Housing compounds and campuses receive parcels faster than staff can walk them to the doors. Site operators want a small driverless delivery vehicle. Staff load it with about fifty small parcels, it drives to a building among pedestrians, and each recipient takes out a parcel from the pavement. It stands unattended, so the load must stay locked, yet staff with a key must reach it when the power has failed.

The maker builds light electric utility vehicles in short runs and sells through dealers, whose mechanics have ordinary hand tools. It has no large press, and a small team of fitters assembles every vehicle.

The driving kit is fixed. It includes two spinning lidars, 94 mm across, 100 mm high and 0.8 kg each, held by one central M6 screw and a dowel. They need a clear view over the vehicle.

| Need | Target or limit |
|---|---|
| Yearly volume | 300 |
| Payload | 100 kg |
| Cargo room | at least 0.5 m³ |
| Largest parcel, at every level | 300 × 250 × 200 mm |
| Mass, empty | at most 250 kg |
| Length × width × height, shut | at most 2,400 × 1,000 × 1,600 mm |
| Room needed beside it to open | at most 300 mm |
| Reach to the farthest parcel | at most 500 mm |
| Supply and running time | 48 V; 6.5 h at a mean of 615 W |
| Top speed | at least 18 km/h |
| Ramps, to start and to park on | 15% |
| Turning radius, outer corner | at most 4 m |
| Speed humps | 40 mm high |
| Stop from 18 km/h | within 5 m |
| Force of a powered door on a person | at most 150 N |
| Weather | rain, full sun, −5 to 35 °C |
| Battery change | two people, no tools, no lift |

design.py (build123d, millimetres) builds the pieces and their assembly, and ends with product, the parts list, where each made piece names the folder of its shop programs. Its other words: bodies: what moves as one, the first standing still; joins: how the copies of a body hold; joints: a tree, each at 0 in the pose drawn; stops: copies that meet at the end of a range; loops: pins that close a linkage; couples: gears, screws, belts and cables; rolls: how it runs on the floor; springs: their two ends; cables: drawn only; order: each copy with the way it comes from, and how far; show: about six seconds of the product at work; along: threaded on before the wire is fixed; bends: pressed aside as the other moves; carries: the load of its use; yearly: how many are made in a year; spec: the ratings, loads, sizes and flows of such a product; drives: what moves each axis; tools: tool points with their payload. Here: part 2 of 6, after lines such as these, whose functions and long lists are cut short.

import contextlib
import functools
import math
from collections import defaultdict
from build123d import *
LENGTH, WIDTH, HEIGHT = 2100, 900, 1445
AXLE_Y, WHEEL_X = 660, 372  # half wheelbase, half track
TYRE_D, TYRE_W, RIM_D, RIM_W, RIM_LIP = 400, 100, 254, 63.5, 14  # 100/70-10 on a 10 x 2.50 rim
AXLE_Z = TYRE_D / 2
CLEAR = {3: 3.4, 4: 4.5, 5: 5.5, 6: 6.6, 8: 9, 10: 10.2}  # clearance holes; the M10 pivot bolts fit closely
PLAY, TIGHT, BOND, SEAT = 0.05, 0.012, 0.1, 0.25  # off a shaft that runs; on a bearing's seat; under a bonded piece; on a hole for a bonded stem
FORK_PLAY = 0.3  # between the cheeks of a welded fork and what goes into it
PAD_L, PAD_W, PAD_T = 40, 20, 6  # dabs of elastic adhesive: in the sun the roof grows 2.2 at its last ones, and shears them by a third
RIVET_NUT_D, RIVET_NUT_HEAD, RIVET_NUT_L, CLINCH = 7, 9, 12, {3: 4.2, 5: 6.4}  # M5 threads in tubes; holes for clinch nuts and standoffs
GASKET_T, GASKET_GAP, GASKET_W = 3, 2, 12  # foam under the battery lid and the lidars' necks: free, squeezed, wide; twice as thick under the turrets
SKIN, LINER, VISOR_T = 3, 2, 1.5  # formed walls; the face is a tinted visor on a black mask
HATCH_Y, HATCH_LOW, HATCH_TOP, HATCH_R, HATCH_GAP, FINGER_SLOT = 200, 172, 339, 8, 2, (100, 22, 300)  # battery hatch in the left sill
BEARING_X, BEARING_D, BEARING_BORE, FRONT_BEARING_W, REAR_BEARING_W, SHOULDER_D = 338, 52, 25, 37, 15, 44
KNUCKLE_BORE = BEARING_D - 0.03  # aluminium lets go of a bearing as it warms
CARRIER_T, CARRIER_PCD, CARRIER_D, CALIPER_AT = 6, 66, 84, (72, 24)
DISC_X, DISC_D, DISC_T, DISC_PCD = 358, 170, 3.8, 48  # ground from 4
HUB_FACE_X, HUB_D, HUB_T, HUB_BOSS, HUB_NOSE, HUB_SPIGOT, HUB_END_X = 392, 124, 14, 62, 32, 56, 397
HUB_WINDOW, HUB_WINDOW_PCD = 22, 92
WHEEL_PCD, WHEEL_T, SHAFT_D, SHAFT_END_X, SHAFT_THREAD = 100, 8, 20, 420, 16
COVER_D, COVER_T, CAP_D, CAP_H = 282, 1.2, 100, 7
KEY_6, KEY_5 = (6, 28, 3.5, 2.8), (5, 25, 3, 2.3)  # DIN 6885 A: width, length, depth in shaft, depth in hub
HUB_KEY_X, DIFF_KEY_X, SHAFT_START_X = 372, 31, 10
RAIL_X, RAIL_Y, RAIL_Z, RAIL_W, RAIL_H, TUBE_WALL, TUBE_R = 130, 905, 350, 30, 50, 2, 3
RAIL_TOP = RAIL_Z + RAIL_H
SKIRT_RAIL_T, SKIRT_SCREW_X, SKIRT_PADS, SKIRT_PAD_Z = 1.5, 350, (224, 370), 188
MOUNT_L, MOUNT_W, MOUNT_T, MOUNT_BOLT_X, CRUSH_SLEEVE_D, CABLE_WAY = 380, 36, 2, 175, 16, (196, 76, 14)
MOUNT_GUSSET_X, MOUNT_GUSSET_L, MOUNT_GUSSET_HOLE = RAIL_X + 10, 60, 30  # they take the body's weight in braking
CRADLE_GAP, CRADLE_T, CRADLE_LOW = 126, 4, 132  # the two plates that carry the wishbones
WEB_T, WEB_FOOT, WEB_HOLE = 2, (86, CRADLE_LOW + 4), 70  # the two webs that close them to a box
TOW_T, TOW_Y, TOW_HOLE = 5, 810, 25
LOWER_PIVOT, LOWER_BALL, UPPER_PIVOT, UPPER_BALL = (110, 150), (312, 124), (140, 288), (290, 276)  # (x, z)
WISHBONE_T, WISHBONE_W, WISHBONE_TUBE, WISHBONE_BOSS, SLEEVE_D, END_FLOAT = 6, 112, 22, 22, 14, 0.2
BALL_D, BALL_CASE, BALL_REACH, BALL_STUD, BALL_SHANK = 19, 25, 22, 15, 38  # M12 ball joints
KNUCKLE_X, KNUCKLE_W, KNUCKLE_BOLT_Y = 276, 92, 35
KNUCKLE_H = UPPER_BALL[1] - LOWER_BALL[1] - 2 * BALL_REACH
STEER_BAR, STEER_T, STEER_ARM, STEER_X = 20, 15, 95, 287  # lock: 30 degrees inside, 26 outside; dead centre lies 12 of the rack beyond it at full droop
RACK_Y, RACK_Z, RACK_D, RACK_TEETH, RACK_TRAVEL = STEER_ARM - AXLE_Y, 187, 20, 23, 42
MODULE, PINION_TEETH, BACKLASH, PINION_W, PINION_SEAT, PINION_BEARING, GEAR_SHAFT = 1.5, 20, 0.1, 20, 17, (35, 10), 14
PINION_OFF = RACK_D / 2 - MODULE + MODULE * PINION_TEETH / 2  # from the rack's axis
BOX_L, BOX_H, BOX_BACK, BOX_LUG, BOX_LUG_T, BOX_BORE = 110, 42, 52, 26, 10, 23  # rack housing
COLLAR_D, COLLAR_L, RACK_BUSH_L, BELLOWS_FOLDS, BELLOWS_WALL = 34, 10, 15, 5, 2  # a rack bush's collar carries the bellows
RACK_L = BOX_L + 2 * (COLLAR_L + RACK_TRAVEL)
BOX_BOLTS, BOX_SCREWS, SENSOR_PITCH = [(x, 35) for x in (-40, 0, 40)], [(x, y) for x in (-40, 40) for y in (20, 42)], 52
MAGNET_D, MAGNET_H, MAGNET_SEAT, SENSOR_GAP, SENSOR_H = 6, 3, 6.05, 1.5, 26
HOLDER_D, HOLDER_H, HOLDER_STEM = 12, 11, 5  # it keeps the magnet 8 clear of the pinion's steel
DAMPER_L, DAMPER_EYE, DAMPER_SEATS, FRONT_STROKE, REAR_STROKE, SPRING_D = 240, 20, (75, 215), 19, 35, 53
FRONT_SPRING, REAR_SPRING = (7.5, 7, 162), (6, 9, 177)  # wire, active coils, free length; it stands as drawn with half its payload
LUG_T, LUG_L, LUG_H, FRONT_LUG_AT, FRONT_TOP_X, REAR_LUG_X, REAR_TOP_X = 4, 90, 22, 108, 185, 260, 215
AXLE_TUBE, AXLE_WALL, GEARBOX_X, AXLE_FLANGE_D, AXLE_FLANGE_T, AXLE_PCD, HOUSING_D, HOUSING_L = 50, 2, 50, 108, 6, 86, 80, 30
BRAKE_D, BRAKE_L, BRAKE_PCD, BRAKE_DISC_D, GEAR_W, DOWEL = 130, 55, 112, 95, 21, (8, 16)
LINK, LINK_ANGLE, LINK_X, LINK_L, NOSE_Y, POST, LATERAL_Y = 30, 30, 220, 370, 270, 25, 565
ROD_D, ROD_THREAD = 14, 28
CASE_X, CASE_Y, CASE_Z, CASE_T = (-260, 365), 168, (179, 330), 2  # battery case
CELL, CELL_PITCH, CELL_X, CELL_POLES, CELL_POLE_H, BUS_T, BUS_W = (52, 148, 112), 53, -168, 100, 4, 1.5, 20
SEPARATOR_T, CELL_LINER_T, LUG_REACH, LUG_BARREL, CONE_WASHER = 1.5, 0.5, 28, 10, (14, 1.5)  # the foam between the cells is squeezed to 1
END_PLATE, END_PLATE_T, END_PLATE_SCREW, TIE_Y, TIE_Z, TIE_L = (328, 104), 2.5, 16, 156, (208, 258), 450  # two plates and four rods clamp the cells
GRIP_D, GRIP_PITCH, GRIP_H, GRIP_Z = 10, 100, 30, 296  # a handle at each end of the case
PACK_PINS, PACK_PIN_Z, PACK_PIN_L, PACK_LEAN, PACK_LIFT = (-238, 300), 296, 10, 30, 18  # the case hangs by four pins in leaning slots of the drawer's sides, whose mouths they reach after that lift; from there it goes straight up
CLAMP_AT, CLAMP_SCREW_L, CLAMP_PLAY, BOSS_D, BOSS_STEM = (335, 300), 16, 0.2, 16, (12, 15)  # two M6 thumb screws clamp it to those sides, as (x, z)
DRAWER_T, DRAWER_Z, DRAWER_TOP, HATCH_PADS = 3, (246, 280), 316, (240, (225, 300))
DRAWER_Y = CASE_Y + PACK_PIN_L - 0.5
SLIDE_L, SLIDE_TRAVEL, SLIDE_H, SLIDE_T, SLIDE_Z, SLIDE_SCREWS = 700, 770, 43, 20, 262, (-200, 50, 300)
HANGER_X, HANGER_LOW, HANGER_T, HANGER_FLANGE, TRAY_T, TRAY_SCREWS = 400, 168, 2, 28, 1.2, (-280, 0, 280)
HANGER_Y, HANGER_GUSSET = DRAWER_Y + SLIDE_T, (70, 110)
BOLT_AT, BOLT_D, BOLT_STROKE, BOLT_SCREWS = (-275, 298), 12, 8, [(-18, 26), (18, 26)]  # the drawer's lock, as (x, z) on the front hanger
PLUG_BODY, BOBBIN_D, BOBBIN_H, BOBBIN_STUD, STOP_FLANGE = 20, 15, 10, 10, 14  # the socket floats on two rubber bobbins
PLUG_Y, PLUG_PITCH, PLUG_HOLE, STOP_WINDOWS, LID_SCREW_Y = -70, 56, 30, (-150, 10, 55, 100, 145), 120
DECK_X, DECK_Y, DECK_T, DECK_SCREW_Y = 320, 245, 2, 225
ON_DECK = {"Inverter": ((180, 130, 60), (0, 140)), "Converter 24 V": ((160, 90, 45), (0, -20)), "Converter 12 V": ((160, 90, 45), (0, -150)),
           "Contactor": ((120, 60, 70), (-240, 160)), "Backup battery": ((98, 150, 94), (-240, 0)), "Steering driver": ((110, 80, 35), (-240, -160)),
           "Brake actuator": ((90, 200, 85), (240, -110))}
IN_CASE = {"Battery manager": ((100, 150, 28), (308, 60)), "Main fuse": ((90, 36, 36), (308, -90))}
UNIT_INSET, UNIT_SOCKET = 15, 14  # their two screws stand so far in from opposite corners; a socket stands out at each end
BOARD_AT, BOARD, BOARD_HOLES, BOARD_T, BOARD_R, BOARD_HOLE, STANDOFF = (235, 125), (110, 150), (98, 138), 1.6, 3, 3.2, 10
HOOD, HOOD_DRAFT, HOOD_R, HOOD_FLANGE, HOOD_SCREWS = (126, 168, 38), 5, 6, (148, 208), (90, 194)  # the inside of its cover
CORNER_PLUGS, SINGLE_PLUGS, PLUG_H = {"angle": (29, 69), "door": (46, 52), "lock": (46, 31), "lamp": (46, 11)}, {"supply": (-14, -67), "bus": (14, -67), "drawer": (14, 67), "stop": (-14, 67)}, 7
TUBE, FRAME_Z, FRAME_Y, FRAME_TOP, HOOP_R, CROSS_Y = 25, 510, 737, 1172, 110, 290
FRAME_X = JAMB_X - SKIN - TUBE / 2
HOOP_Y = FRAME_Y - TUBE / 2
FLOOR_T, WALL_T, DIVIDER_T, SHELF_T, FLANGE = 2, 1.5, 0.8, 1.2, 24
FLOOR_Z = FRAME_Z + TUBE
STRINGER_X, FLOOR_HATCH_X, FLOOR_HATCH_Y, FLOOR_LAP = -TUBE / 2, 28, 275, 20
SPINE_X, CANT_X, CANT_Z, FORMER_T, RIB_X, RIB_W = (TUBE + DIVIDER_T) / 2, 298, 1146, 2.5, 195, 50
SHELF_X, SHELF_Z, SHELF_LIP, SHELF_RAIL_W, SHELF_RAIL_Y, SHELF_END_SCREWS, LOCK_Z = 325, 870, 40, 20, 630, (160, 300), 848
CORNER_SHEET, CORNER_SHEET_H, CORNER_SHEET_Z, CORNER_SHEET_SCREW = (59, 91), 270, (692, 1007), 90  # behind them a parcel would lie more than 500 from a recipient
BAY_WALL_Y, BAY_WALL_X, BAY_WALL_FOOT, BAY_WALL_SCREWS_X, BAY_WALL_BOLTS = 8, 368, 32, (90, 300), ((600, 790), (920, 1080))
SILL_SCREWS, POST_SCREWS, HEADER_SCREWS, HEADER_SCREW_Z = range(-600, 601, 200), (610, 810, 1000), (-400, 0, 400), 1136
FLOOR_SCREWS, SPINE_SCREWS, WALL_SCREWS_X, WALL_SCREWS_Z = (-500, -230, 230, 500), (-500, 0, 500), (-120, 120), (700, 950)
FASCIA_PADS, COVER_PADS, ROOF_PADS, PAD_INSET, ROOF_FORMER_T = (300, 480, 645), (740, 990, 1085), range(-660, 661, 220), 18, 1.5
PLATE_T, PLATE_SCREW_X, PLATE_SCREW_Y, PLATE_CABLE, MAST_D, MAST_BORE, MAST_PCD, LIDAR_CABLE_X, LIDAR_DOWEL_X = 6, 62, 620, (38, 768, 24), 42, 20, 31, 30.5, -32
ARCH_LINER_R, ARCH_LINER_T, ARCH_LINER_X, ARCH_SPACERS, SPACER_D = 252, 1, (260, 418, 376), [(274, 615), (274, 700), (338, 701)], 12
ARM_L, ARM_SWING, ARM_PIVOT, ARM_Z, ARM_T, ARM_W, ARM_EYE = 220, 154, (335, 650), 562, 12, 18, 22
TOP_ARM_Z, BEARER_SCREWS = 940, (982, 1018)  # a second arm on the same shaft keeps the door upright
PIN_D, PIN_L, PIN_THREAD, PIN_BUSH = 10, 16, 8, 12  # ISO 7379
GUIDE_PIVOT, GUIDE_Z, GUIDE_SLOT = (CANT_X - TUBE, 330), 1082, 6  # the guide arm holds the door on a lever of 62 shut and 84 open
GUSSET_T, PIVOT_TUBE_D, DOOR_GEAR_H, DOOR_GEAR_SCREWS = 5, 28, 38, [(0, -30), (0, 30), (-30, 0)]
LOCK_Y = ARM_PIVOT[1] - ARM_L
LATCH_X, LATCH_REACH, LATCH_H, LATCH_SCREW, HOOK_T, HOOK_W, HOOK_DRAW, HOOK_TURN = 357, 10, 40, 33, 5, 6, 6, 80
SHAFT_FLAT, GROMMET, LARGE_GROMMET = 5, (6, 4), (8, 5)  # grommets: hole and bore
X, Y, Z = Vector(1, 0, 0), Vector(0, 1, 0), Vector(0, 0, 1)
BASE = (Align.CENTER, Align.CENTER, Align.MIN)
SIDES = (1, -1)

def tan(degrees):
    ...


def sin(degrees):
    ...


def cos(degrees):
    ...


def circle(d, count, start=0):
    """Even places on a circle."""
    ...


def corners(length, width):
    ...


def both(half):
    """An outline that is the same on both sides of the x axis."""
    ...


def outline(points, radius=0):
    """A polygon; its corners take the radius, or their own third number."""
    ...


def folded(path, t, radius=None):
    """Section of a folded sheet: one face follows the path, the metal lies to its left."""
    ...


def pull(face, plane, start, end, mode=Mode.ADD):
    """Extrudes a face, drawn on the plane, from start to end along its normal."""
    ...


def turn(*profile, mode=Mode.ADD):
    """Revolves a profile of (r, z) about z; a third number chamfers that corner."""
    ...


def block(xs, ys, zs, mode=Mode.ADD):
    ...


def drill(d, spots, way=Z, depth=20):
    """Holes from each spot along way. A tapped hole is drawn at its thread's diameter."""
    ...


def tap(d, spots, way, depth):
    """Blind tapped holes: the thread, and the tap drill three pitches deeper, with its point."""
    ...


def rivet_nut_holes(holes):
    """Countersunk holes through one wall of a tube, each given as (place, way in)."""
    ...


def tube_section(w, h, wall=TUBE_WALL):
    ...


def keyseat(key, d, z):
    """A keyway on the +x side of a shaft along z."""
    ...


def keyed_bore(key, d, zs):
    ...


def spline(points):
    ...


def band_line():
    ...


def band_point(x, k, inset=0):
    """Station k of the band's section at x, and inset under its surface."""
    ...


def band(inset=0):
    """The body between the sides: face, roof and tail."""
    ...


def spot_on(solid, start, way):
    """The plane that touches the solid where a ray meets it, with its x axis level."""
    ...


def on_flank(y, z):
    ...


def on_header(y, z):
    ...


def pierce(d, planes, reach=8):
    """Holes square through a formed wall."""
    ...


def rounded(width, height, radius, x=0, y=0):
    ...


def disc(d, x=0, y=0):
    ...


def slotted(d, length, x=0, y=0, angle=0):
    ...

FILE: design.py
def make_mount_gusset():
    """Stands in a body mount, from flange to flange, and reaches along the rail."""
    web, lip, top = MOUNT_T - MOUNT_W / 2, MOUNT_W / 2, FRAME_Z - RAIL_TOP - MOUNT_T
    with BuildPart() as gusset:
        pull(outline([(web, MOUNT_T, 2 * MOUNT_T), (lip, MOUNT_T), (lip, 0), (lip + MOUNT_GUSSET_L, 0), (lip + MOUNT_GUSSET_L, 6), (lip / 2, top), (web, top, 2 * MOUNT_T)]),
             Plane.YZ, -MOUNT_T / 2, MOUNT_T / 2)
        drill(MOUNT_GUSSET_HOLE, [(-MOUNT_T, lip, top / 3)], X)
    return gusset.part


def make_cradle_plate():
    """Carries the wishbone bolts and the steering gear; z is measured from the floor."""
    (low_x, low_z), (top_x, top_z) = LOWER_PIVOT, UPPER_PIVOT
    half = [(low_x + 18, CRADLE_LOW, 16), (top_x + 20, top_z, 30), (RAIL_X + RAIL_W / 2, RAIL_Z, 0)]
    with BuildPart() as plate:
        pull(outline(half + [(-x, z, r) for x, z, r in half[::-1]]), Plane.XZ, -CRADLE_T / 2, CRADLE_T / 2)
        pull(rounded(210, 84, 25, 0, top_z), Plane.XZ, -CRADLE_T, CRADLE_T, Mode.SUBTRACT)
        pull(rounded(140, 44, 20, 0, low_z + 24), Plane.XZ, -CRADLE_T, CRADLE_T, Mode.SUBTRACT)
        drill(CLEAR[10], [(side * x, -CRADLE_T, z) for side in SIDES for x, z in (LOWER_PIVOT, UPPER_PIVOT)], Y)
        drill(CLEAR[8], [(x, -CRADLE_T, RACK_Z + z) for x, z in BOX_BOLTS], Y)
    return plate.part


WEB_WAY = Vector(RAIL_X - RAIL_W / 2 + TUBE_R + WEB_T, 0, RAIL_Z) - Vector(WEB_FOOT[0], 0, WEB_FOOT[1])  # up its outer face, from the foot to the rail


def make_cradle_web():
    """Between the cradle plates, inside the wishbones; it takes braking and kerb forces up to a rail."""
    with BuildPart() as web:
        block((0, WEB_WAY.length - 0.4), (-CRADLE_GAP / 2, CRADLE_GAP / 2), (0, WEB_T))
        drill(WEB_HOLE, [(WEB_WAY.length * share, 0) for share in (0.28, 0.72)])
    return web.part


def make_tow_eye():
    """Hangs under a rail, for towing and lashing."""
    with BuildPart() as eye:
        pull(outline([(-36, 0, 0), (36, 0, 0), (20, -50), (-20, -50)], 18), Plane.YZ, -TOW_T / 2, TOW_T / 2)
        drill(TOW_HOLE, [(-TOW_T, 0, -25)], X)
    return eye.part


def lower_angle():
    return math.degrees(math.atan2(LOWER_BALL[1] - LOWER_PIVOT[1], LOWER_BALL[0] - LOWER_PIVOT[0]))


def damper_eyes(end):
    """Lower and upper eye of the left damper as (x, z); end is -1 in front."""
    if end < 0:
        low, top_x = Vector(LOWER_PIVOT) + Vector(FRONT_LUG_AT, WISHBONE_T / 2 + LUG_H).rotate(Axis.Z, lower_angle()), FRONT_TOP_X
    else:
        low, top_x = Vector(REAR_LUG_X, AXLE_Z + AXLE_TUBE / 2 + LUG_H), REAR_TOP_X
    return (low.X, low.Y), (top_x, low.Y + math.sqrt(DAMPER_L ** 2 - (low.X - top_x) ** 2))


def damper_tower(end):
    """Stands on the rail's outer top corner, which is its origin."""
    x, z = (a - b for a, b in zip(damper_eyes(end)[1], (RAIL_X + RAIL_W / 2, RAIL_TOP)))
    crest = max(z + 16, 32)
    with BuildPart() as tower:
        pull(outline([(4 - RAIL_W, 0, 0), (0, 0, TUBE_R), (0, 8 - RAIL_H, 0), (8, 8 - RAIL_H, 3), (x / 3.5, z - 15, 4), (x + 16, z - 15, 12),
                      (x + 16, z + 14, 12), (x / 4, crest, 12), (4 - RAIL_W, 14, 6)]), Plane.XZ, -LUG_T / 2, LUG_T / 2)
        drill(CLEAR[10], [(x, -LUG_T, z)], Y)
    return tower.part


def make_front_tower():
    return damper_tower(-1)


def make_rear_tower():
    return damper_tower(1)


def make_damper_lug():
    with BuildPart() as lug:
        pull(outline([(-LUG_L / 2, 0, 0), (LUG_L / 2, 0, 0), (12, LUG_H + 14, 10), (-12, LUG_H + 14, 10)]), Plane.XZ, -LUG_T / 2, LUG_T / 2)
        drill(CLEAR[10], [(0, -LUG_T, LUG_H)], Y)
    return lug.part


def ball_post(high):
    with BuildPart() as post:
        Box(POST, POST, high, align=BASE)
        tap(12, [(0, 0, 0)], Z, BALL_STUD + 3)
    return post.part


NOSE_Z = AXLE_Z + LINK / 2 + WISHBONE_T / 2
LATERAL_Z = (RAIL_Z + AXLE_Z + LINK / 2) / 2


def make_pivot_post():
    return ball_post(RAIL_Z - NOSE_Z - BALL_REACH)


def make_rod_post():
    return ball_post(RAIL_Z - LATERAL_Z - BALL_REACH)


def make_battery_hanger():
    """Its web stands on y = 0, its flange points to +y; z is measured from the floor."""
    with BuildPart() as hanger:
        pull(folded([(0, RAIL_Z), (0, HANGER_LOW), (HANGER_FLANGE, HANGER_LOW)], HANGER_T), Plane.YZ, -HANGER_X, HANGER_X)
        for x in (-300, -100, 100, 300):
            pull(rounded(170, 50, 20, x, HANGER_LOW + 41), Plane.XZ, -5, 5, Mode.SUBTRACT)
        for x, wide in ((-280, 200), (0, 190), (350, 60)):
            pull(rounded(wide, 38, 15, x, RAIL_Z - 37), Plane.XZ, -5, 5, Mode.SUBTRACT)
        drill(CLEAR[5], [(side * x, -1, SLIDE_Z) for side in SIDES for x in SLIDE_SCREWS], Y)
        drill(CLINCH[5], [(x, HANGER_FLANGE - 11, HANGER_LOW) for x in (*TRAY_SCREWS, -SKIRT_SCREW_X, SKIRT_SCREW_X)], Z, 4)
        drill(CLINCH[5], [(x - BOLT_AT[0], -1, BOLT_AT[1] + z) for x, z in BOLT_SCREWS], Y)
        drill(BOLT_D + 1, [(-BOLT_AT[0], -1, BOLT_AT[1])], Y)
    return hanger.part


def make_hanger_gusset():
    """Braces a hanger fore and aft, under a rail."""
    along, down = HANGER_GUSSET
    with BuildPart() as gusset:
        pull(outline([(0, 0), (along, 0), (along, -8), (8, -down), (0, -down)]), Plane.YZ, -HANGER_T / 2, HANGER_T / 2)
    return gusset.part


def plug_holes(x):
    """Ways for the drawer plug and its two screws in a wall at x."""
    drill(PLUG_HOLE, [(x - 3, PLUG_Y, SLIDE_Z)], X, 6)
    drill(CLEAR[5], [(x - 3, PLUG_Y + side * PLUG_PITCH / 2, SLIDE_Z) for side in SIDES], X, 6)


def make_drawer_stop():
    with BuildPart() as stop:
        pull(folded([(-STOP_FLANGE, SLIDE_Z - 26), (0, SLIDE_Z - 26), (0, SLIDE_Z + 26), (-STOP_FLANGE, SLIDE_Z + 26)], HANGER_T), Plane.XZ, -HANGER_Y, HANGER_Y)
        plug_holes(0)
        drill(PLUG_HOLE, [(-3, y, SLIDE_Z) for y in STOP_WINDOWS], X, 6)
    return stop.part


TRAY_SCREW_Y = HANGER_Y + HANGER_FLANGE - 11


def tray_screws():
    return [(x, end * TRAY_SCREW_Y) for x in TRAY_SCREWS for end in SIDES]


def skirt_screws():
    return corners(2 * SKIRT_SCREW_X, 2 * TRAY_SCREW_Y)


def make_undertray():
    half = HANGER_Y + HANGER_FLANGE + 8
    with BuildPart() as tray:
        pull(folded([(-half - 20, 20), (-half, 0), (half, 0), (half + 20, 20)], TRAY_T), Plane.YZ, -HANGER_X, HANGER_X)
        drill(CLEAR[5], tray_screws() + skirt_screws())
        drill(12, corners(HANGER_X, HANGER_Y))  # drains
    return tray.part


SKIRT_RAIL_Z = HANGER_LOW - TRAY_T - SKIRT_RAIL_T


def skirt_plane():
    """The face of the left skirt rail's legs, under their dabs."""
    spot = on_flank(SKIRT_PADS[0], SKIRT_PAD_Z).offset(-SKIN - PAD_T)
    return Plane((spot.origin.X, 0, spot.origin.Z), x_dir=Y, z_dir=(spot.z_dir.X, 0, spot.z_dir.Z))


def make_skirt_rail():
    """Bonded into a side panel in a jig, and screwed under both battery hangers; its legs leave the hatch free."""
    face, half, gap = skirt_plane(), SKIRT_PADS[1] + PAD_L / 2 + 2, HATCH_Y + 2
    heel, toe = (face.origin + face.y_dir * rise for rise in ((SKIRT_RAIL_Z - face.origin.Z) / face.y_dir.Z, PAD_W / 2 + 3))
    back, waist = SKIRT_SCREW_X - 12, heel.X - 36
    with BuildPart() as rail:
        pull(folded([(back, SKIRT_RAIL_Z), (heel.X, heel.Z), (toe.X, toe.Z)], SKIRT_RAIL_T), Plane.XZ, -half, half)
        pull(outline(both([(waist, gap - 100, 20), (back, gap - 15, 10), (back, gap + 40, 10), (waist + 12, half, 0), (WIDTH, half, 0), (WIDTH, gap, 0), (heel.X - 6, gap, 2)])), Plane.XY, 0, HATCH_TOP, Mode.INTERSECT)
        drill(CLEAR[6], [(x, y, SKIRT_RAIL_Z) for x, y in skirt_screws()], Z, SKIRT_RAIL_T)
    return rail.part


def unit_screws(size, middle=(0, 0)):
    return [(middle[0] + side * (size[0] / 2 - UNIT_INSET), middle[1] + side * (size[1] / 2 - UNIT_INSET)) for side in SIDES]


def board_screws():
    return [(BOARD_AT[0] + x, BOARD_AT[1] + y) for x, y in corners(*BOARD_HOLES)]


def hood_screws():
    return [(BOARD_AT[0] + x, BOARD_AT[1] + y) for x, y in corners(*HOOD_SCREWS)]


def hood_holes():
    """A grommet over each plug of the body controller, as (its sizes, its places)."""
    plugs = [(kind, (a * x, b * y)) for kind, (x, y) in CORNER_PLUGS.items() for a in SIDES for b in SIDES] + list(SINGLE_PLUGS.items())
    return [(size, [spot for kind, spot in plugs if (kind in ("door", "supply")) == thick]) for size, thick in ((GROMMET, False), (LARGE_GROMMET, True))]


def hood_body(grow=0):
    """What lies under the cover of the body controller."""
    with BuildPart() as body:
        pull(rounded(*HOOD_FLANGE, 0), Plane.XY, -20, grow)
        extrude(Plane.XY.offset(grow) * rounded(HOOD[0] + 2 * grow, HOOD[1] + 2 * grow, 2 * HOOD_R + grow), amount=HOOD[2], taper=HOOD_DRAFT)
        fillet(body.faces().sort_by(Axis.Z)[-1].edges(), HOOD_R + grow)
        fillet(body.faces().filter_by(Plane.XY).sort_by(Axis.Z)[1].inner_wires()[0].edges(), HOOD_R - 2 - grow)
    return body.part


def make_controller_cover():
    """Keeps spray off the body controller."""
    with BuildPart() as cover:
        add(hood_body(WALL_T))
        add(hood_body(), mode=Mode.SUBTRACT)
        drill(CLEAR[3], corners(*HOOD_SCREWS))
        for (hole, _), spots in hood_holes():
            drill(hole, [(x, y, HOOD[2]) for x, y in spots])
    return cover.part


def make_power_deck():
    with BuildPart() as deck:
        pull(folded([(-DECK_Y, 20), (-DECK_Y, 0), (DECK_Y, 0), (DECK_Y, 20)], DECK_T), Plane.YZ, -DECK_X, DECK_X)
        drill(CLEAR[5], corners(2 * RAIL_X, 2 * DECK_SCREW_Y) + [spot for unit in ON_DECK.values() for spot in unit_screws(*unit)])
        drill(CLINCH[3], board_screws() + hood_screws())
    return deck.part


# ---------------------------------------------------------------- front suspension
LOWER_L, UPPER_L = math.dist(LOWER_PIVOT, LOWER_BALL), math.dist(UPPER_PIVOT, UPPER_BALL)
SLEEVE_L = CRADLE_GAP - FORK_PLAY
WISHBONE_TUBE_L = SLEEVE_L - 2 - 2 * END_FLOAT  # less the flanges of its bushes


def wishbone(length, shoulder, window):
    with BuildPart() as arm:
        root = WISHBONE_TUBE / 2
        pull(outline(both([(root, WISHBONE_W / 2, 0), (shoulder, WISHBONE_W / 2, 40), (length + WISHBONE_BOSS, WISHBONE_BOSS - 5, 16)])), Plane.XY, -WISHBONE_T / 2, WISHBONE_T / 2)
        pull(outline(both(window), 8), Plane.XY, -WISHBONE_T, WISHBONE_T, Mode.SUBTRACT)
        drill(BALL_CASE, [(length, 0, -WISHBONE_T)])
    return arm.part


def make_lower_wishbone():
    return wishbone(LOWER_L, 60, [(28, 24), (50, 24)])


def make_upper_wishbone():
    return wishbone(UPPER_L, 88, [(26, 36), (84, 36), (118, 12)])


def plain_tube(outer, inner, length, edge=0.5):
    with BuildPart() as tube:
        turn((inner / 2, 0, edge), (outer / 2, 0, edge), (outer / 2, length, edge), (inner / 2, length, edge))
    return tube.part


def make_wishbone_tube():
    return plain_tube(WISHBONE_TUBE, SLEEVE_D + 2, WISHBONE_TUBE_L)


def make_pivot_sleeve():
    return plain_tube(SLEEVE_D - PLAY, CLEAR[10], SLEEVE_L, 0.4)


def knuckle_line():
    half = [(KNUCKLE_W / 2, -16), (KNUCKLE_W / 2, 16), (20, KNUCKLE_H / 2)]
    return outline([*half, *[(-y, z) for y, z in half[::-1]], (-20, -KNUCKLE_H / 2), (20, -KNUCKLE_H / 2)], 8)


def make_knuckle():
    """Its z is the wheel's axis, outward from the inner face; its y points up."""
    deep = BEARING_X - KNUCKLE_X
    with BuildPart() as knuckle:
        pull(knuckle_line(), Plane.XY, 0, deep)
        drill(SHOULDER_D, [(0, 0, 0)], Z, deep)
        drill(KNUCKLE_BORE, [(0, 0, deep)], -Z, FRONT_BEARING_W)
        turn((0, deep - 1), (KNUCKLE_BORE / 2, deep - 1), (KNUCKLE_BORE / 2 + 1, deep), (0, deep), mode=Mode.SUBTRACT)
        tap(6, [(x, y, deep) for x, y in circle(CARRIER_PCD, 4, 45)], -Z, 14)
        tap(8, [(side * KNUCKLE_BOLT_Y, 0, 0) for side in SIDES], Z, 16)
        tap(12, [(0, KNUCKLE_H / 2, UPPER_BALL[0] - KNUCKLE_X)], -Y, BALL_STUD + 3)
        tap(12, [(0, -KNUCKLE_H / 2, LOWER_BALL[0] - KNUCKLE_X)], Y, BALL_STUD + 3)
    return knuckle.part


def make_steering_arm():
    """Lies on the knuckle's inner face, x = 0, and reaches round behind it, so that the inner wheel's linkage stays clear of dead centre."""
    eye, back = STEER_X - KNUCKLE_X, KNUCKLE_W / 2 + 3
    with BuildPart() as arm:
        pull(outline([(-STEER_BAR, -KNUCKLE_BOLT_Y - 12, 3), (0, -KNUCKLE_BOLT_Y - 12, 3), (0, back, 10), (eye + 12, STEER_ARM - 10, 12), (eye + 12, STEER_ARM + 12, 11),
                      (eye - 10, STEER_ARM + 12, 12), (-STEER_BAR, back + 6, 20)]), Plane.XY, -STEER_T / 2, STEER_T / 2)
        drill(CLEAR[8], [(-STEER_BAR, side * KNUCKLE_BOLT_Y, 0) for side in SIDES], X, STEER_BAR)
        drill(12, [(eye, STEER_ARM, -STEER_T / 2)], Z, STEER_T)
    return arm.part


def shaft_end():
    """The outer end of a wheel's shaft; z is x of the robot, less that of the bearing's face."""
    hub_end, end = HUB_END_X - BEARING_X - 1, SHAFT_END_X - BEARING_X
    return [((BEARING_BORE + TIGHT) / 2, -0.5, 0.5), (SHAFT_D / 2, -0.5), (SHAFT_D / 2, hub_end, 0.5), (SHAFT_THREAD / 2, hub_end), (SHAFT_THREAD / 2, end, 1.3), (0, end)]


def make_stub_axle():
    with BuildPart() as stub:
        turn((0, -FRONT_BEARING_W - 6), (HUB_NOSE / 2, -FRONT_BEARING_W - 6, 1), (HUB_NOSE / 2, -FRONT_BEARING_W), ((BEARING_BORE + TIGHT) / 2, -FRONT_BEARING_W), *shaft_end())
        tap(8, [(0, 0, SHAFT_END_X - BEARING_X)], -Z, 15)
        keyseat(KEY_6, SHAFT_D, HUB_KEY_X - BEARING_X)  # the hub holds it while the nut is tightened
    return stub.part


def make_half_shaft():
    start, collar = SHAFT_START_X - BEARING_X, -REAR_BEARING_W - 6
    with BuildPart() as shaft:
        turn((0, start), (SHAFT_D / 2, start, 1), (SHAFT_D / 2, collar - 10), (15, collar), (15, -REAR_BEARING_W), ((BEARING_BORE + TIGHT) / 2, -REAR_BEARING_W), *shaft_end())
        tap(8, [(0, 0, SHAFT_END_X - BEARING_X)], -Z, 15)
        for x in (HUB_KEY_X, DIFF_KEY_X):
            keyseat(KEY_6, SHAFT_D, x - BEARING_X)
    return shaft.part


def make_hub():
    disc_face, face, end = (x - BEARING_X for x in (DISC_X + DISC_T, HUB_FACE_X, HUB_END_X))
    bore = SHAFT_D / 2 + 0.01
    with BuildPart() as hub:
        turn((bore, 0, 0.5), (HUB_NOSE / 2, 0, 0.5), (HUB_NOSE / 2, disc_face), (HUB_BOSS / 2, disc_face, 0.5), (HUB_BOSS / 2, face - HUB_T), (HUB_D / 2, face - HUB_T, 1),
             (HUB_D / 2, face, 1), (HUB_SPIGOT / 2, face), (HUB_SPIGOT / 2, end, 1), (bore, end, 0.5))
        keyed_bore(KEY_6, 2 * bore, (0, end))
        drill(10, [(x, y, face) for x, y in circle(WHEEL_PCD, 4, 45)], -Z, HUB_T)
        drill(HUB_WINDOW, [(x, y, face) for x, y in circle(HUB_WINDOW_PCD, 4)], -Z, HUB_T)
        tap(6, [(x, y, disc_face) for x, y in circle(DISC_PCD, 4, 45)], Z, 14)
    return hub.part


def make_brake_disc(stock=0):
    with BuildPart() as brake:
        pull(disc(DISC_D), Plane.XY, -stock, DISC_T + stock)
        for d, spots in ((HUB_NOSE + 0.3, [(0, 0)]), (CLEAR[6], circle(DISC_PCD, 4, 45)), (24, circle(90, 8, 22.5))):
            drill(d, [(x, y, -stock) for x, y in spots])
    return brake.part


def make_caliper_carrier():
    """Also holds the bearing's outer ring in its seat."""
    reach, half, r = CALIPER_AT[0] + 12, CALIPER_AT[1] + 12, CARRIER_D / 2
    with BuildPart() as carrier:
        pull(outline(both([(-r, r, r - 1), (10, r, 20), (reach, half, 11)])), Plane.XY, 0, CARRIER_T)
        drill(SHOULDER_D + 1, [(0, 0)])
        drill(CLEAR[6], circle(CARRIER_PCD, 4, 45))
        drill(CLEAR[8], [(CALIPER_AT[0], side * CALIPER_AT[1]) for side in SIDES])
    return carrier.part


def cover_line():
    """Inner face of the wheel disc as (r, depth below its middle)."""
    deep = SHAFT_END_X - WHEEL_X - RIM_W / 2 - 7
    return [(CLEAR[8] / 2, 0), (CAP_D / 2 + 6, 0), (COVER_D / 2 - 28, 1), (COVER_D / 2 - 23, 4), (COVER_D / 2 - 10, 4.5), (COVER_D / 2 - 1, deep)]


def make_wheel_disc():
    """The plain face of a wheel; z points into the wheel."""
    with BuildPart() as cover:
        revolve(Plane.XZ * folded(cover_line()[::-1], COVER_T), axis=Axis.Z)
    return cover.part


def make_wheel_cap():
    with BuildPart() as cap:
        turn((CLEAR[8] / 2, 0), (CAP_D / 2, 0), (CAP_D / 2, 2), (CAP_D / 2 - 10, CAP_H), (9, CAP_H), (CLEAR[8] / 2, CAP_H - 4.5))
    return cap.part


# ---------------------------------------------------------------- steering
def make_rack():
    """Lies along z, with its teeth toward +x."""
    pitch, line = math.pi * MODULE, RACK_D / 2 - MODULE
    with BuildPart() as rack:
        turn((0, -RACK_L / 2), (RACK_D / 2 - PLAY / 2, -RACK_L / 2, 0.8), (RACK_D / 2 - PLAY / 2, RACK_L / 2, 0.8), (0, RACK_L / 2))
        with BuildSketch(Plane.XZ):
            with Locations(*[(line, (k - RACK_TEETH // 2) * pitch) for k in range(RACK_TEETH)]):
                Polygon(*both([(depth, (pitch / 2 + BACKLASH) / 2 + depth * tan(20)) for depth in (1.2 * MODULE, -1.25 * MODULE)]), align=None)
        extrude(amount=RACK_D / 2, both=True, mode=Mode.SUBTRACT)
        for end in SIDES:
            tap(12, [(0, 0, end * RACK_L / 2)], Z * -end, BALL_STUD + 1)
    return rack.part


def tooth_gap():
    """One gap between involute teeth, beside the tooth on the x axis."""
    pitch_r = MODULE * PINION_TEETH / 2
    base, root, tip = pitch_r * cos(20), pitch_r - 1.25 * MODULE, pitch_r + 1.2 * MODULE
    involute = lambda r: math.degrees(math.sqrt((r / base) ** 2 - 1) - math.acos(base / r))
    half = lambda r: 90 / PINION_TEETH + math.degrees(BACKLASH / 2 / pitch_r) + involute(max(r, base)) - involute(pitch_r)
    flank_of = lambda side, radii: [(r * cos(180 / PINION_TEETH + side * half(r)), r * sin(180 / PINION_TEETH + side * half(r))) for r in radii]
    radii = [base + (tip - base) * k / 5 for k in range(6)]
    with BuildSketch() as gap:
        with BuildLine():
            for side in SIDES:
                Spline(*flank_of(side, radii))
            Polyline(*flank_of(1, [base, root]), *flank_of(-1, [root, base]))
            Line(*flank_of(1, [tip]), *flank_of(-1, [tip]))
        make_face()
    return gap.face()


PINION_KEY_Z = -BOX_H / 2 - 24


def make_pinion():
    tip, seat, half, end = MODULE * (PINION_TEETH + 2) / 2, (PINION_SEAT + TIGHT) / 2, PINION_W / 2, BOX_H / 2
    with BuildPart() as pinion:
        turn((0, -end - 44), (GEAR_SHAFT / 2, -end - 44, 0.8), (GEAR_SHAFT / 2, -end + 0.5), (seat, -end + 0.5, 0.5), (seat, -half - 1), (seat + 2.5, -half - 1), (seat + 2.5, -half), (tip, -half),
             (tip, half), (seat + 2.5, half), (seat + 2.5, half + 1), (seat, half + 1), (seat, end - 0.5, 0.5), (0, end - 0.5))
        gap = tooth_gap()
        with BuildSketch(Plane.XY.offset(-half)):
            with PolarLocations(0, PINION_TEETH):
                add(gap)
        extrude(amount=PINION_W, dir=Z, mode=Mode.SUBTRACT)
        keyseat(KEY_5, GEAR_SHAFT, PINION_KEY_Z)
        drill(MAGNET_SEAT, [(0, 0, end - 0.5)], -Z, HOLDER_STEM + 1)
    return pinion.part


def make_magnet_holder():
    """Stands on the end of the pinion, whose steel would short the magnet's field."""
    with BuildPart() as holder:
        turn((0, -HOLDER_STEM), (MAGNET_D / 2, -HOLDER_STEM, 0.3), (MAGNET_D / 2, 0), (HOLDER_D / 2, 0, 0.3), (HOLDER_D / 2, HOLDER_H, 0.3), (0, HOLDER_H))
        drill(MAGNET_SEAT, [(0, 0, HOLDER_H)], -Z, MAGNET_H)
    return holder.part

BOX_FRONT = -AXLE_Y + CRADLE_GAP / 2 + CRADLE_T - RACK_Y  # the face that lies on the cradle plate


def make_rack_housing():
    """Its origin lies on the rack's axis."""
    with BuildPart() as box:
        block((-BOX_L / 2, BOX_L / 2), (BOX_FRONT, BOX_BACK), (-BOX_H / 2, BOX_H / 2))
        block((-BOX_L / 2, BOX_L / 2), (BOX_FRONT, BOX_FRONT + BOX_LUG_T), (BOX_H / 2, BOX_H / 2 + BOX_LUG))
        fillet(box.edges().filter_by(Axis.Z).group_by(Axis.Y)[-1], 10)
        drill(BOX_BORE, [(-BOX_L / 2, 0, 0)], X, BOX_L)
        drill(PINION_BEARING[0] - TIGHT, [(0, PINION_OFF, -BOX_H / 2)], Z, BOX_H)
        drill(CLEAR[6], [(x, y, -BOX_H / 2) for x, y in BOX_SCREWS], Z, BOX_H)
        drill(8, [(x, BOX_FRONT, z) for x, z in BOX_BOLTS], Y, BOX_LUG_T)
        tap(4, [(side * SENSOR_PITCH / 2, PINION_OFF, BOX_H / 2) for side in SIDES], -Z, 9)
    return box.part


def make_rack_bush():
    """Guides the rack; its collar, from z = 0 up, is the rack's stop and the seat of the bellows."""
    seat = BOX_BORE / 2 + PLAY / 2
    with BuildPart() as bush:
        turn((RACK_D / 2 + PLAY, -RACK_BUSH_L, 0.3), (seat, -RACK_BUSH_L, 0.5), (seat, 0), (COLLAR_D / 2, 0, 0.3), (COLLAR_D / 2, COLLAR_L, 0.5), (RACK_D / 2 + PLAY, COLLAR_L, 0.5))
    return bush.part


TIE_OUTER = Vector(STEER_X, RACK_Y, AXLE_Z - STEER_T / 2 - BALL_REACH)
TIE_INNER = Vector(RACK_L / 2 + 2.5 + BALL_REACH, RACK_Y, RACK_Z)  # beyond the rack's stop washer
LINK_WAY = Vector(-sin(LINK_ANGLE), -cos(LINK_ANGLE))
LATERAL_ENDS = Vector(-RAIL_X, LATERAL_Y, LATERAL_Z), Vector(LINK_X - (AXLE_Y - AXLE_TUBE / 2 - LATERAL_Y) * tan(LINK_ANGLE), LATERAL_Y, LATERAL_Z)
ROD_IN = 16  # how far a rod is screwed into its ends


def link_rod(centres):
    length = round(centres - 2 * (BALL_SHANK - ROD_IN))
    with BuildPart() as bar:
        turn((0, -length / 2), (6, -length / 2, 1.1), (6, ROD_THREAD - length / 2), (ROD_D / 2, ROD_THREAD + 1 - length / 2),
             (ROD_D / 2, length / 2 - ROD_THREAD - 1), (6, length / 2 - ROD_THREAD), (6, length / 2, 1.1), (0, length / 2))
    return bar.part


def make_tie_rod():
    return link_rod((TIE_OUTER - TIE_INNER).length)


def make_lateral_rod():
    return link_rod((LATERAL_ENDS[1] - LATERAL_ENDS[0]).length)


def coil_spring(wire):
    with BuildPart() as spring:
        Cylinder(SPRING_D / 2, DAMPER_SEATS[1] - DAMPER_SEATS[0], align=BASE)
        drill(SPRING_D - 2 * wire, [(0, 0)], Z, DAMPER_L)
    return spring.part


def make_front_spring():
    return coil_spring(FRONT_SPRING[0])


def make_rear_spring():
    return coil_spring(REAR_SPRING[0])


# ---------------------------------------------------------------- rear axle
AXLE_TUBE_L = BEARING_X - HOUSING_L - GEARBOX_X - AXLE_FLANGE_T


def make_axle_tube():
    with BuildPart() as tube:
        pull(tube_section(AXLE_TUBE, AXLE_TUBE, AXLE_WALL), Plane.XY, 0, AXLE_TUBE_L)
    return tube.part


def make_axle_flange():
    """Its dowel holes and the seat of the wheel's bearing are cut in line, after welding."""
    with BuildPart() as flange:
        Cylinder(AXLE_FLANGE_D / 2, AXLE_FLANGE_T, align=BASE)
        drill(SHOULDER_D, [(0, 0)])
        drill(CLEAR[8], circle(AXLE_PCD, 4))
        drill(DOWEL[0], circle(AXLE_PCD, 2, 45))
    return flange.part


def make_bearing_housing(stock=0):
    seat = (BEARING_D - TIGHT) / 2 - stock
    with BuildPart() as housing:
        turn((SHOULDER_D / 2, 0, 0.5), (HOUSING_D / 2, 0, 1), (HOUSING_D / 2, HOUSING_L, 1), (seat, HOUSING_L, 1 + stock),
             (seat, HOUSING_L - REAR_BEARING_W), (SHOULDER_D / 2, HOUSING_L - REAR_BEARING_W))
        tap(6, [(x, y, HOUSING_L) for x, y in circle(CARRIER_PCD, 4, 45)], -Z, 14)
    return housing.part


def make_trailing_link():
    """Lies along z; the mitred end at z = 0 sits on the axle tube."""
    with BuildPart() as link:
        pull(tube_section(LINK, LINK), Plane.XY, -LINK, LINK_L)
        split(bisect_by=Plane((0, 0, 0), z_dir=(-sin(LINK_ANGLE), 0, cos(LINK_ANGLE))))
    return link.part


def make_nose_plate():
    """Joins the two trailing links; its origin is the ball joint."""
    deep = 125
    wide = LINK_X - (AXLE_Y - AXLE_TUBE / 2 - NOSE_Y - deep) * tan(LINK_ANGLE) + 8
    with BuildPart() as plate:
        pull(outline([(-18, -24, 16), (18, -24, 16), (wide, deep, 6), (-wide, deep, 6)]), Plane.XY, -WISHBONE_T / 2, WISHBONE_T / 2)
        drill(BALL_CASE, [(0, 0, -WISHBONE_T)])
        pull(outline([(0, 10, 12), (46, deep - 16), (-46, deep - 16)], 8), Plane.XY, -WISHBONE_T, WISHBONE_T, Mode.SUBTRACT)
    return plate.part


# ---------------------------------------------------------------- battery drawer
CASE_FLOOR = CASE_Z[0] + CASE_T
CELL_ROW, CELL_Z = (CELL_POLES + CELL_PITCH) / 2, CASE_FLOOR + CELL_LINER_T
PACK_X, PACK_L = CELL_X + 3.5 * CELL_PITCH, 9 * CELL_PITCH - CELL[0]  # middle of the cells, and their length between the end plates
PACK_WAY, BOSS_H = Vector(sin(PACK_LEAN), 0, cos(PACK_LEAN)), DRAWER_Y - DRAWER_T - CLAMP_PLAY - CASE_Y


def end_plate_screws():
    return [(PACK_X + x, y) for x, y in corners(PACK_L + 2 * END_PLATE_SCREW, 2 * CELL_ROW)]


def make_end_plate():
    """A channel across both rows of cells, which lie on x = 0; it stands on the floor of the case."""
    wide, high = END_PLATE
    with BuildPart() as plate:
        pull(folded([(FLANGE, high), (0, high), (0, 0), (FLANGE, 0)], END_PLATE_T), Plane.XZ, -wide / 2, wide / 2)
        drill(CLEAR[5], [(0, side * TIE_Y, z - CASE_FLOOR) for side in SIDES for z in TIE_Z], X)
        drill(CLINCH[5], [(END_PLATE_SCREW, side * CELL_ROW) for side in SIDES])
    return plate.part


def make_battery_case():
    """Floor and sides; the two end walls are welded in all round."""
    z0, z1 = CASE_Z
    with BuildPart() as case:
        pull(folded([(-CASE_Y, z1), (-CASE_Y, z0), (CASE_Y, z0), (CASE_Y, z1)], CASE_T), Plane.YZ, *CASE_X)
        drill(PIN_THREAD + 0.2, [(x, -CASE_Y, PACK_PIN_Z) for x in PACK_PINS], Y, 2 * CASE_Y)
        drill(BOSS_STEM[0] + SEAT, [(CLAMP_AT[0], -CASE_Y, CLAMP_AT[1])], Y, 2 * CASE_Y)
        drill(CLEAR[5], [(x, y, z0) for x, y in end_plate_screws() + [spot for unit in IN_CASE.values() for spot in unit_screws(*unit)]], Z, 3)
    return case.part


def make_pack_boss():
    """Welded into a side of the case, which lies on z = 0; its thread is blind, so that the case stays tight."""
    d, length = BOSS_STEM
    with BuildPart() as boss:
        turn((0, -length), (d / 2, -length, 0.5), (d / 2, 0), (BOSS_D / 2, 0), (BOSS_D / 2, BOSS_H, 1), (0, BOSS_H))
        tap(6, [(0, 0, BOSS_H)], -Z, CLAMP_SCREW_L - 1)
    return boss.part


def make_end_wall():
    """Its outer face lies on x = 0."""
    half = CASE_Y - CASE_T
    with BuildPart() as wall:
        pull(outline([(-half, CASE_FLOOR, CASE_T), (half, CASE_FLOOR, CASE_T), (half, CASE_Z[1]), (-half, CASE_Z[1])]), Plane.YZ, 0, CASE_T)
        drill(CLEAR[5], [(0, side * GRIP_PITCH / 2, GRIP_Z) for side in SIDES], X)
        drill(CLINCH[3], [(0, side * LID_SCREW_Y, CASE_Z[1] - 12) for side in SIDES], X)
    return wall.part


def make_plug_wall():
    with BuildPart() as wall:
        add(make_end_wall())
        plug_holes(0)
    return wall.part


def make_battery_lid():
    x0, x1, y, top, relief = CASE_X[0] - TRAY_T, CASE_X[1] + TRAY_T, CASE_Y + 2 * TRAY_T, CASE_Z[1] + GASKET_GAP + TRAY_T, 3 * TRAY_T
    with BuildPart() as lid:
        pull(folded([(x1, top - FLANGE), (x1, top), (x0, top), (x0, top - FLANGE)], TRAY_T), Plane.XZ, relief - y, y - relief)
        pull(folded([(y, top - FLANGE), (y, top), (-y, top), (-y, top - FLANGE)], TRAY_T), Plane.YZ, x0 + relief, x1 - relief)
        drill(CLEAR[3], [(x0, side * LID_SCREW_Y, CASE_Z[1] - 12) for side in SIDES], X, x1 - x0)
    return lid.part


def hatch_plane():
    """The front of the drawer, which leans with the hatch; its origin lies behind the middle of the lower pads."""
    low, top = (on_flank(HATCH_PADS[0] / 2, z).offset(-SKIN - PAD_T).origin for z in HATCH_PADS[1])
    return Plane((low.X, 0, low.Z), x_dir=Y, z_dir=Y.cross(top - low))


def hatch_pads():
    low, top = HATCH_PADS[1]
    return [(side * HATCH_PADS[0] / 2, rise) for side in SIDES for rise in (0, top - low)]


def make_hatch_bracket():
    """The drawer's front, with the hatch bonded on; the fingers reach through both and pull on this plate."""
    low, top = HATCH_PADS[1]
    with BuildPart() as bracket:
        pull(rounded(2 * DRAWER_Y + 8, top - low + 44, 6, 0, (top - low) / 2 + 6), Plane.XY, -CASE_T, 0)
        pull(rounded(*FINGER_SLOT[:2], 10, 0, FINGER_SLOT[2] - low), Plane.XY, -CASE_T, 0, Mode.SUBTRACT)
        pull(rounded(170, 40, 15, 0, 22), Plane.XY, -CASE_T, 0, Mode.SUBTRACT)
    return bracket.part


def make_drawer_side():
    """On a slide, in (x, z) of the robot. The slots lean outward: they lead the pack away from the body, and hold all four pins down while it is clamped."""
    (low, top), (inner, outer), tail = DRAWER_Z, PACK_PINS, BOLT_AT[0] - 17
    with BuildPart() as side:
        pull(outline([(tail, low), (outer + 50, low), (WIDTH / 2, low - 50), (WIDTH / 2, DRAWER_TOP), (outer - 20, DRAWER_TOP), (outer - 50, top), (inner + 65, top),
                      (inner + 35, DRAWER_TOP), (tail, DRAWER_TOP)], 5), Plane.XZ, -DRAWER_T / 2, DRAWER_T / 2)
        split(bisect_by=hatch_plane().offset(-CASE_T), keep=Keep.BOTTOM)
        for x in PACK_PINS:
            pull(slotted(PIN_D + 0.3, 60, x + 30 * PACK_WAY.X, PACK_PIN_Z + 0.15 + 30 * PACK_WAY.Z, 90 - PACK_LEAN), Plane.XZ, -DRAWER_T, DRAWER_T, Mode.SUBTRACT)
        drill(CLEAR[5], [(x, -DRAWER_T, SLIDE_Z) for x in SLIDE_SCREWS], Y)
        drill(CLEAR[6], [(CLAMP_AT[0], -DRAWER_T, CLAMP_AT[1])], Y)
        drill(BOLT_D + 0.5, [(BOLT_AT[0], -DRAWER_T, BOLT_AT[1])], Y)  # for the lock's bolt
    return side.part


def make_bus_bar():
    with BuildPart() as bar:
        pull(rounded(CELL_PITCH + BUS_W, BUS_W, 5), Plane.XY, 0, BUS_T)
        drill(CLEAR[6], [(side * CELL_PITCH / 2, 0) for side in SIDES])
    return bar.part


# ================================================================ upper frame and cargo space, but for the edges of floor and shelf
SILL_NUTS = [((TUBE / 2, y, 0), -X) for y in SILL_SCREWS] + [((0, y, TUBE / 2), -Z) for y in FLOOR_SCREWS]
END_BAR_NUTS = [((x, -TUBE / 2, 0), Y) for x in WALL_SCREWS_X]
SPINE_NUTS = [((-TUBE / 2, y, 0), X) for y in SPINE_SCREWS] + [((0, end * PLATE_SCREW_Y, TUBE / 2), -Z) for end in SIDES]


def make_sill_rail():
    """Its +x face carries the side panel."""
    with BuildPart() as rail:
        pull(tube_section(TUBE, TUBE), Plane.XZ, -FRAME_Y, FRAME_Y)
        rivet_nut_holes(SILL_NUTS)
    return rail.part


def floor_bar(nuts):
    with BuildPart() as bar:
        pull(tube_section(TUBE, TUBE), Plane.YZ, TUBE / 2 - FRAME_X, FRAME_X - TUBE / 2)
        drill(CRUSH_SLEEVE_D + SEAT, [(side * MOUNT_BOLT_X, 0, -TUBE / 2) for side in SIDES], Z, 2 * TUBE_WALL)
        drill(CLEAR[8], [(side * MOUNT_BOLT_X, 0, TUBE / 2) for side in SIDES], -Z, 2 * TUBE_WALL)
        rivet_nut_holes(nuts)
    return bar.part


def make_floor_bar():
    return floor_bar([])


def make_end_bar():
    return floor_bar(END_BAR_NUTS)


def make_crush_sleeve():
    """Carries a body bolt's force through a floor bar."""
    with BuildPart() as sleeve:
        Cylinder(CRUSH_SLEEVE_D / 2, TUBE - TUBE_WALL, align=BASE)
        drill(CLEAR[8], [(0, 0)], Z, TUBE)
    return sleeve.part


STRINGER_Y, STRINGER_NUTS = (CROSS_Y + HOOP_Y) / 2, [((0, 0, TUBE / 2), -Z)]


def stringer(half):
    with BuildPart() as bar:
        pull(tube_section(TUBE, TUBE), Plane.XZ, -half, half)
        rivet_nut_holes(STRINGER_NUTS)
    return bar.part


def make_middle_stringer():
    return stringer(CROSS_Y - TUBE / 2)


def make_end_stringer():
    return stringer(STRINGER_Y - CROSS_Y - TUBE / 2)


HOOP_H = FRAME_TOP - TUBE / 2 - FLOOR_Z  # of its centre line
# For side panels, bulkhead, shaft bearers and sensor plate; the hoop stands on z = 0
HOOP_NUTS = ([((side * (FRAME_X + TUBE / 2), 0, z - FLOOR_Z), X * -side) for side in SIDES for z in POST_SCREWS]
             + [((side * FRAME_X, -TUBE / 2, z - FLOOR_Z), Y) for side in SIDES for z in WALL_SCREWS_Z]
             + [((side * FRAME_X, TUBE / 2, z - FLOOR_Z), -Y) for side in SIDES for z in BEARER_SCREWS]
             + [((x, -TUBE / 2, HOOP_H), Y) for x in WALL_SCREWS_X] + [((side * PLATE_SCREW_X, 0, HOOP_H + TUBE / 2), -Z) for side in SIDES])


def make_hoop():
    with BuildPart() as hoop:
        with BuildLine(Plane.XZ) as line:
            FilletPolyline((-FRAME_X, 0), (-FRAME_X, HOOP_H), (FRAME_X, HOOP_H), (FRAME_X, 0), radius=HOOP_R)
        sweep(Pos(-FRAME_X, 0) * tube_section(TUBE, TUBE), line.wire())
        rivet_nut_holes(HOOP_NUTS)
    return hoop.part


BAY_Y = FRAME_Y - TUBE  # between the hoops


def make_cant_rail():
    with BuildPart() as rail:
        pull(tube_section(TUBE, TUBE), Plane.XZ, -BAY_Y, BAY_Y)
        drill(5, [(0, 0, -TUBE / 2)], Z, 4)  # vent
    return rail.part


def make_spine_rail():
    with BuildPart() as rail:
        pull(tube_section(TUBE, TUBE), Plane.XZ, -BAY_Y, BAY_Y)
        rivet_nut_holes(SPINE_NUTS)
    return rail.part


def band_curve(x, inset, keep):
    """The part of the band's section at x whose points pass keep, in (y, z)."""
    points = [band_point(x, k, inset) for k in range(len(band_line()))]
    return spline([(p.Y, p.Z) for p in points if keep(p)])


def pad_place(spot):
    """The face of the tab under that spot of a cover; its x axis lies along the tab's bend."""
    return Plane(spot.origin - spot.z_dir * (SKIN + PAD_T), x_dir=X.cross(spot.z_dir), z_dir=spot.z_dir)


def pad_tab(pad, x, t, root):
    """Folds a tab for that pad inboard, from a web whose outer face lies at x."""
    section = Plane(pad.origin, x_dir=X, z_dir=pad.x_dir)
    slope, heel, toe = -pad.z_dir.X / pad.z_dir.dot(section.y_dir), x - pad.origin.X, -PAD_W / 2 - 2
    pull(folded([(heel, heel * slope - root), (heel, heel * slope), (toe, toe * slope)], t), section, -PAD_L / 2 - 2, PAD_L / 2 + 2)


@functools.cache
def roof_pads():
    return [pad_place(spot_on(band(), (CANT_X - PAD_INSET, y, HEIGHT), -Z)) for y in ROOF_PADS]


def make_roof_former():
    """The left one: it stands on a cant rail, and the roof is bonded to its tabs."""
    foot, half = CANT_Z + TUBE / 2, ROOF_PADS[-1] + PAD_L
    with BuildPart() as former:
        block((CANT_X - ROOF_FORMER_T, CANT_X), (-half, half), (foot, foot + 20))
        for pad in roof_pads():
            pad_tab(pad, CANT_X, ROOF_FORMER_T, pad.origin.Z - foot - 10)
    return former.part


def make_header_lug():
    """Reaches from the cant rail to the sloping top of the door recess."""
    inside = on_header(0, HEADER_SCREW_Z).offset(-SKIN)
    top, low = (inside.origin + inside.y_dir * rise for rise in (19, -11))
    with BuildPart() as lug:
        pull(folded([(low.X, low.Z), (top.X, top.Z), (CANT_X + TUBE / 2, top.Z)], TUBE_WALL), Plane.XZ, -20, 20)
        pierce(CLINCH[5], [inside], 4)
    return lug.part


def gear_screws():
    return [(ARM_PIVOT[0] + x, ARM_PIVOT[1] + y) for x, y in DOOR_GEAR_SCREWS]


def make_door_gusset():
    """Lies under a corner of the floor frame, and carries a door's pivot and gear motor."""
    outer, (x, y) = FRAME_X + TUBE / 2 - 6, ARM_PIVOT
    with BuildPart() as gusset:
        pull(outline([(ARCH_LINER_X[0], y - 50, 14), (outer, y - 50, 4), (outer, FRAME_Y - 6, 4), (ARCH_LINER_X[0], FRAME_Y - 6, 4)]), Plane.XY, -GUSSET_T / 2, GUSSET_T / 2)
        drill(GEAR_SHAFT + 8.5, [(x, y, -GUSSET_T)])
        drill(5, [(x, y, -GUSSET_T) for x, y in gear_screws() + ARCH_SPACERS])
    return gusset.part


def make_door_pivot_tube():
    return plain_tube(PIVOT_TUBE_D, GEAR_SHAFT + 2, ARM_Z - 1 - FRAME_Z)


GUIDE_BLOCK_Z = GUIDE_Z - 1 + PIN_L


def make_guide_block():
    """Welded to the inner side of a cant rail."""
    with BuildPart() as post:
        Box(TUBE, TUBE, CANT_Z + TUBE / 2 - TUBE_R - GUIDE_BLOCK_Z, align=BASE)
        tap(PIN_THREAD, [(0, 0, 0)], Z, PIN_L)
    return post.part


FLOOR_X = FRAME_X + TUBE / 2 - 1


def floor_screws():
    return [(side * FRAME_X, y) for side in SIDES for y in FLOOR_SCREWS]


def hatch_screws():
    """At the inner corners of both floor hatches; the outer ones share the floor's screws."""
    return corners(2 * FLOOR_HATCH_X + FLOOR_LAP, 2 * FLOOR_SCREWS[2])


def divider_screws():
    return [(STRINGER_X, k * STRINGER_Y) for k in (-1, 0, 1)]


def make_floor():
    """Its ends are turned up for stiffness; the windows give access to the power deck."""
    end, inner, outer = BAY_Y - 3, FLOOR_HATCH_X + FLOOR_LAP, FRAME_X - FLOOR_LAP
    with BuildPart() as floor:
        pull(folded([(-end, FLOOR_LAP), (-end, 0), (end, 0), (end, FLOOR_LAP)], FLOOR_T), Plane.YZ, -FLOOR_X, FLOOR_X)
        for side in SIDES:
            pull(rounded(outer - inner, 2 * (FLOOR_HATCH_Y - FLOOR_LAP), FLOOR_LAP, side * (inner + outer) / 2), Plane.XY, 0, FLOOR_T, Mode.SUBTRACT)
        drill(CLEAR[5], floor_screws() + divider_screws())
        drill(CLINCH[5], hatch_screws())
        drill(CLEAR[8], corners(2 * MOUNT_BOLT_X, 2 * CROSS_Y))
        drill(PIVOT_TUBE_D + 3, corners(2 * ARM_PIVOT[0], 2 * ARM_PIVOT[1]))
    return floor.part


def make_floor_hatch():
    """The left one."""
    with BuildPart() as hatch:
        pull(rounded(FLOOR_X - FLOOR_HATCH_X, 2 * FLOOR_HATCH_Y, 8, (FLOOR_X + FLOOR_HATCH_X) / 2), Plane.XY, 0, FLOOR_T)
        drill(CLEAR[5], floor_screws() + hatch_screws())
        drill(CLINCH[5], bay_wall_feet())
    return hatch.part


SHELF_SCREW_Z, LOCK_SCREWS = SHELF_Z - 15, [end * LOCK_Y + side * LATCH_SCREW for end in SIDES for side in SIDES]


def make_divider():
    """Splits the cargo space lengthwise; z is measured from the floor."""
    low = FLOOR_Z + FLOOR_T
    with BuildPart() as divider:
        pull(folded([(-FLANGE, low), (DIVIDER_T / 2, low), (DIVIDER_T / 2, FRAME_TOP - 3)], DIVIDER_T), Plane.XZ, 8 - BAY_Y, BAY_Y - 8)
        drill(CLEAR[5], [(x, y, low) for x, y in divider_screws()], Z, 3)
        drill(CLEAR[5], [(-1, y, z) for y in SPINE_SCREWS for z in (SHELF_SCREW_Z, FRAME_TOP - TUBE / 2)], X, 3)
        drill(CLEAR[5], [(-1, y, z) for y, z in corner_sheet_bolts()], X, 3)
        drill(CLEAR[5], [(-1, side * (BAY_WALL_Y + FLANGE / 2), z) for side in SIDES for heights in BAY_WALL_BOLTS for z in heights], X, 3)
    return divider.part


def make_shelf():
    """The left one; its top lies on z = 0."""
    back, relief, screw_z = DIVIDER_T / 2, 3 * SHELF_T, SHELF_SCREW_Z - SHELF_Z
    with BuildPart() as shelf:
        pull(folded([(SHELF_X, -SHELF_LIP), (SHELF_X, 0), (back, 0), (back, -FLANGE)], SHELF_T), Plane.XZ, relief - FRAME_Y, FRAME_Y - relief)
        pull(folded([(FRAME_Y, -FLANGE), (FRAME_Y, 0), (-FRAME_Y, 0), (-FRAME_Y, -FLANGE)], SHELF_T), Plane.YZ, back + relief, SHELF_X - relief)
        drill(CLEAR[5], [(0, y, screw_z) for y in SPINE_SCREWS], X, 3)
        drill(CLEAR[5], [(x, -FRAME_Y, screw_z) for x in SHELF_END_SCREWS], Y, 2 * FRAME_Y)
        drill(12, [(SHELF_X, y, LOCK_Z - SHELF_Z) for y in LOCK_SCREWS], -X, 3)
        drill(CLINCH[5], [(x, y, -3) for x, y in bay_wall_feet()], Z, 4)
    return shelf.part


def make_shelf_rail():
    """Stiffens the lip of a shelf; the screws of the locks bear on its front wall, and their heads pass through the back one."""
    with BuildPart() as rail:
        pull(tube_section(SHELF_RAIL_W, SHELF_LIP), Plane.XZ, -SHELF_RAIL_Y, SHELF_RAIL_Y)
        for side, d in ((1, CLEAR[5]), (-1, 12)):
            drill(d, [(0, y, LOCK_Z - SHELF_Z + SHELF_LIP / 2) for y in LOCK_SCREWS], X * side)
    return rail.part


def corner_sheet_bolts():
    """Through the divider, as (y, z)."""
    return [(end * (FRAME_Y - CORNER_SHEET[1] - FLANGE / 2), z + side * CORNER_SHEET_SCREW) for end in SIDES for z in CORNER_SHEET_Z for side in SIDES]


def make_corner_sheet():
    """Closes off the far corner of a bay. Its middle lies on z = 0, so that it fits all corners, either way up."""
    (wide, deep), back = CORNER_SHEET, DIVIDER_T / 2
    with BuildPart() as sheet:
        pull(folded([(back, deep + FLANGE - FRAME_Y), (back, deep - FRAME_Y), (wide, 1 - FRAME_Y)], SHELF_T), Plane.XY, -CORNER_SHEET_H / 2, CORNER_SHEET_H / 2)
        drill(CLEAR[5], [(0, deep + FLANGE / 2 - FRAME_Y, side * CORNER_SHEET_SCREW) for side in SIDES], X, 3)
    return sheet.part
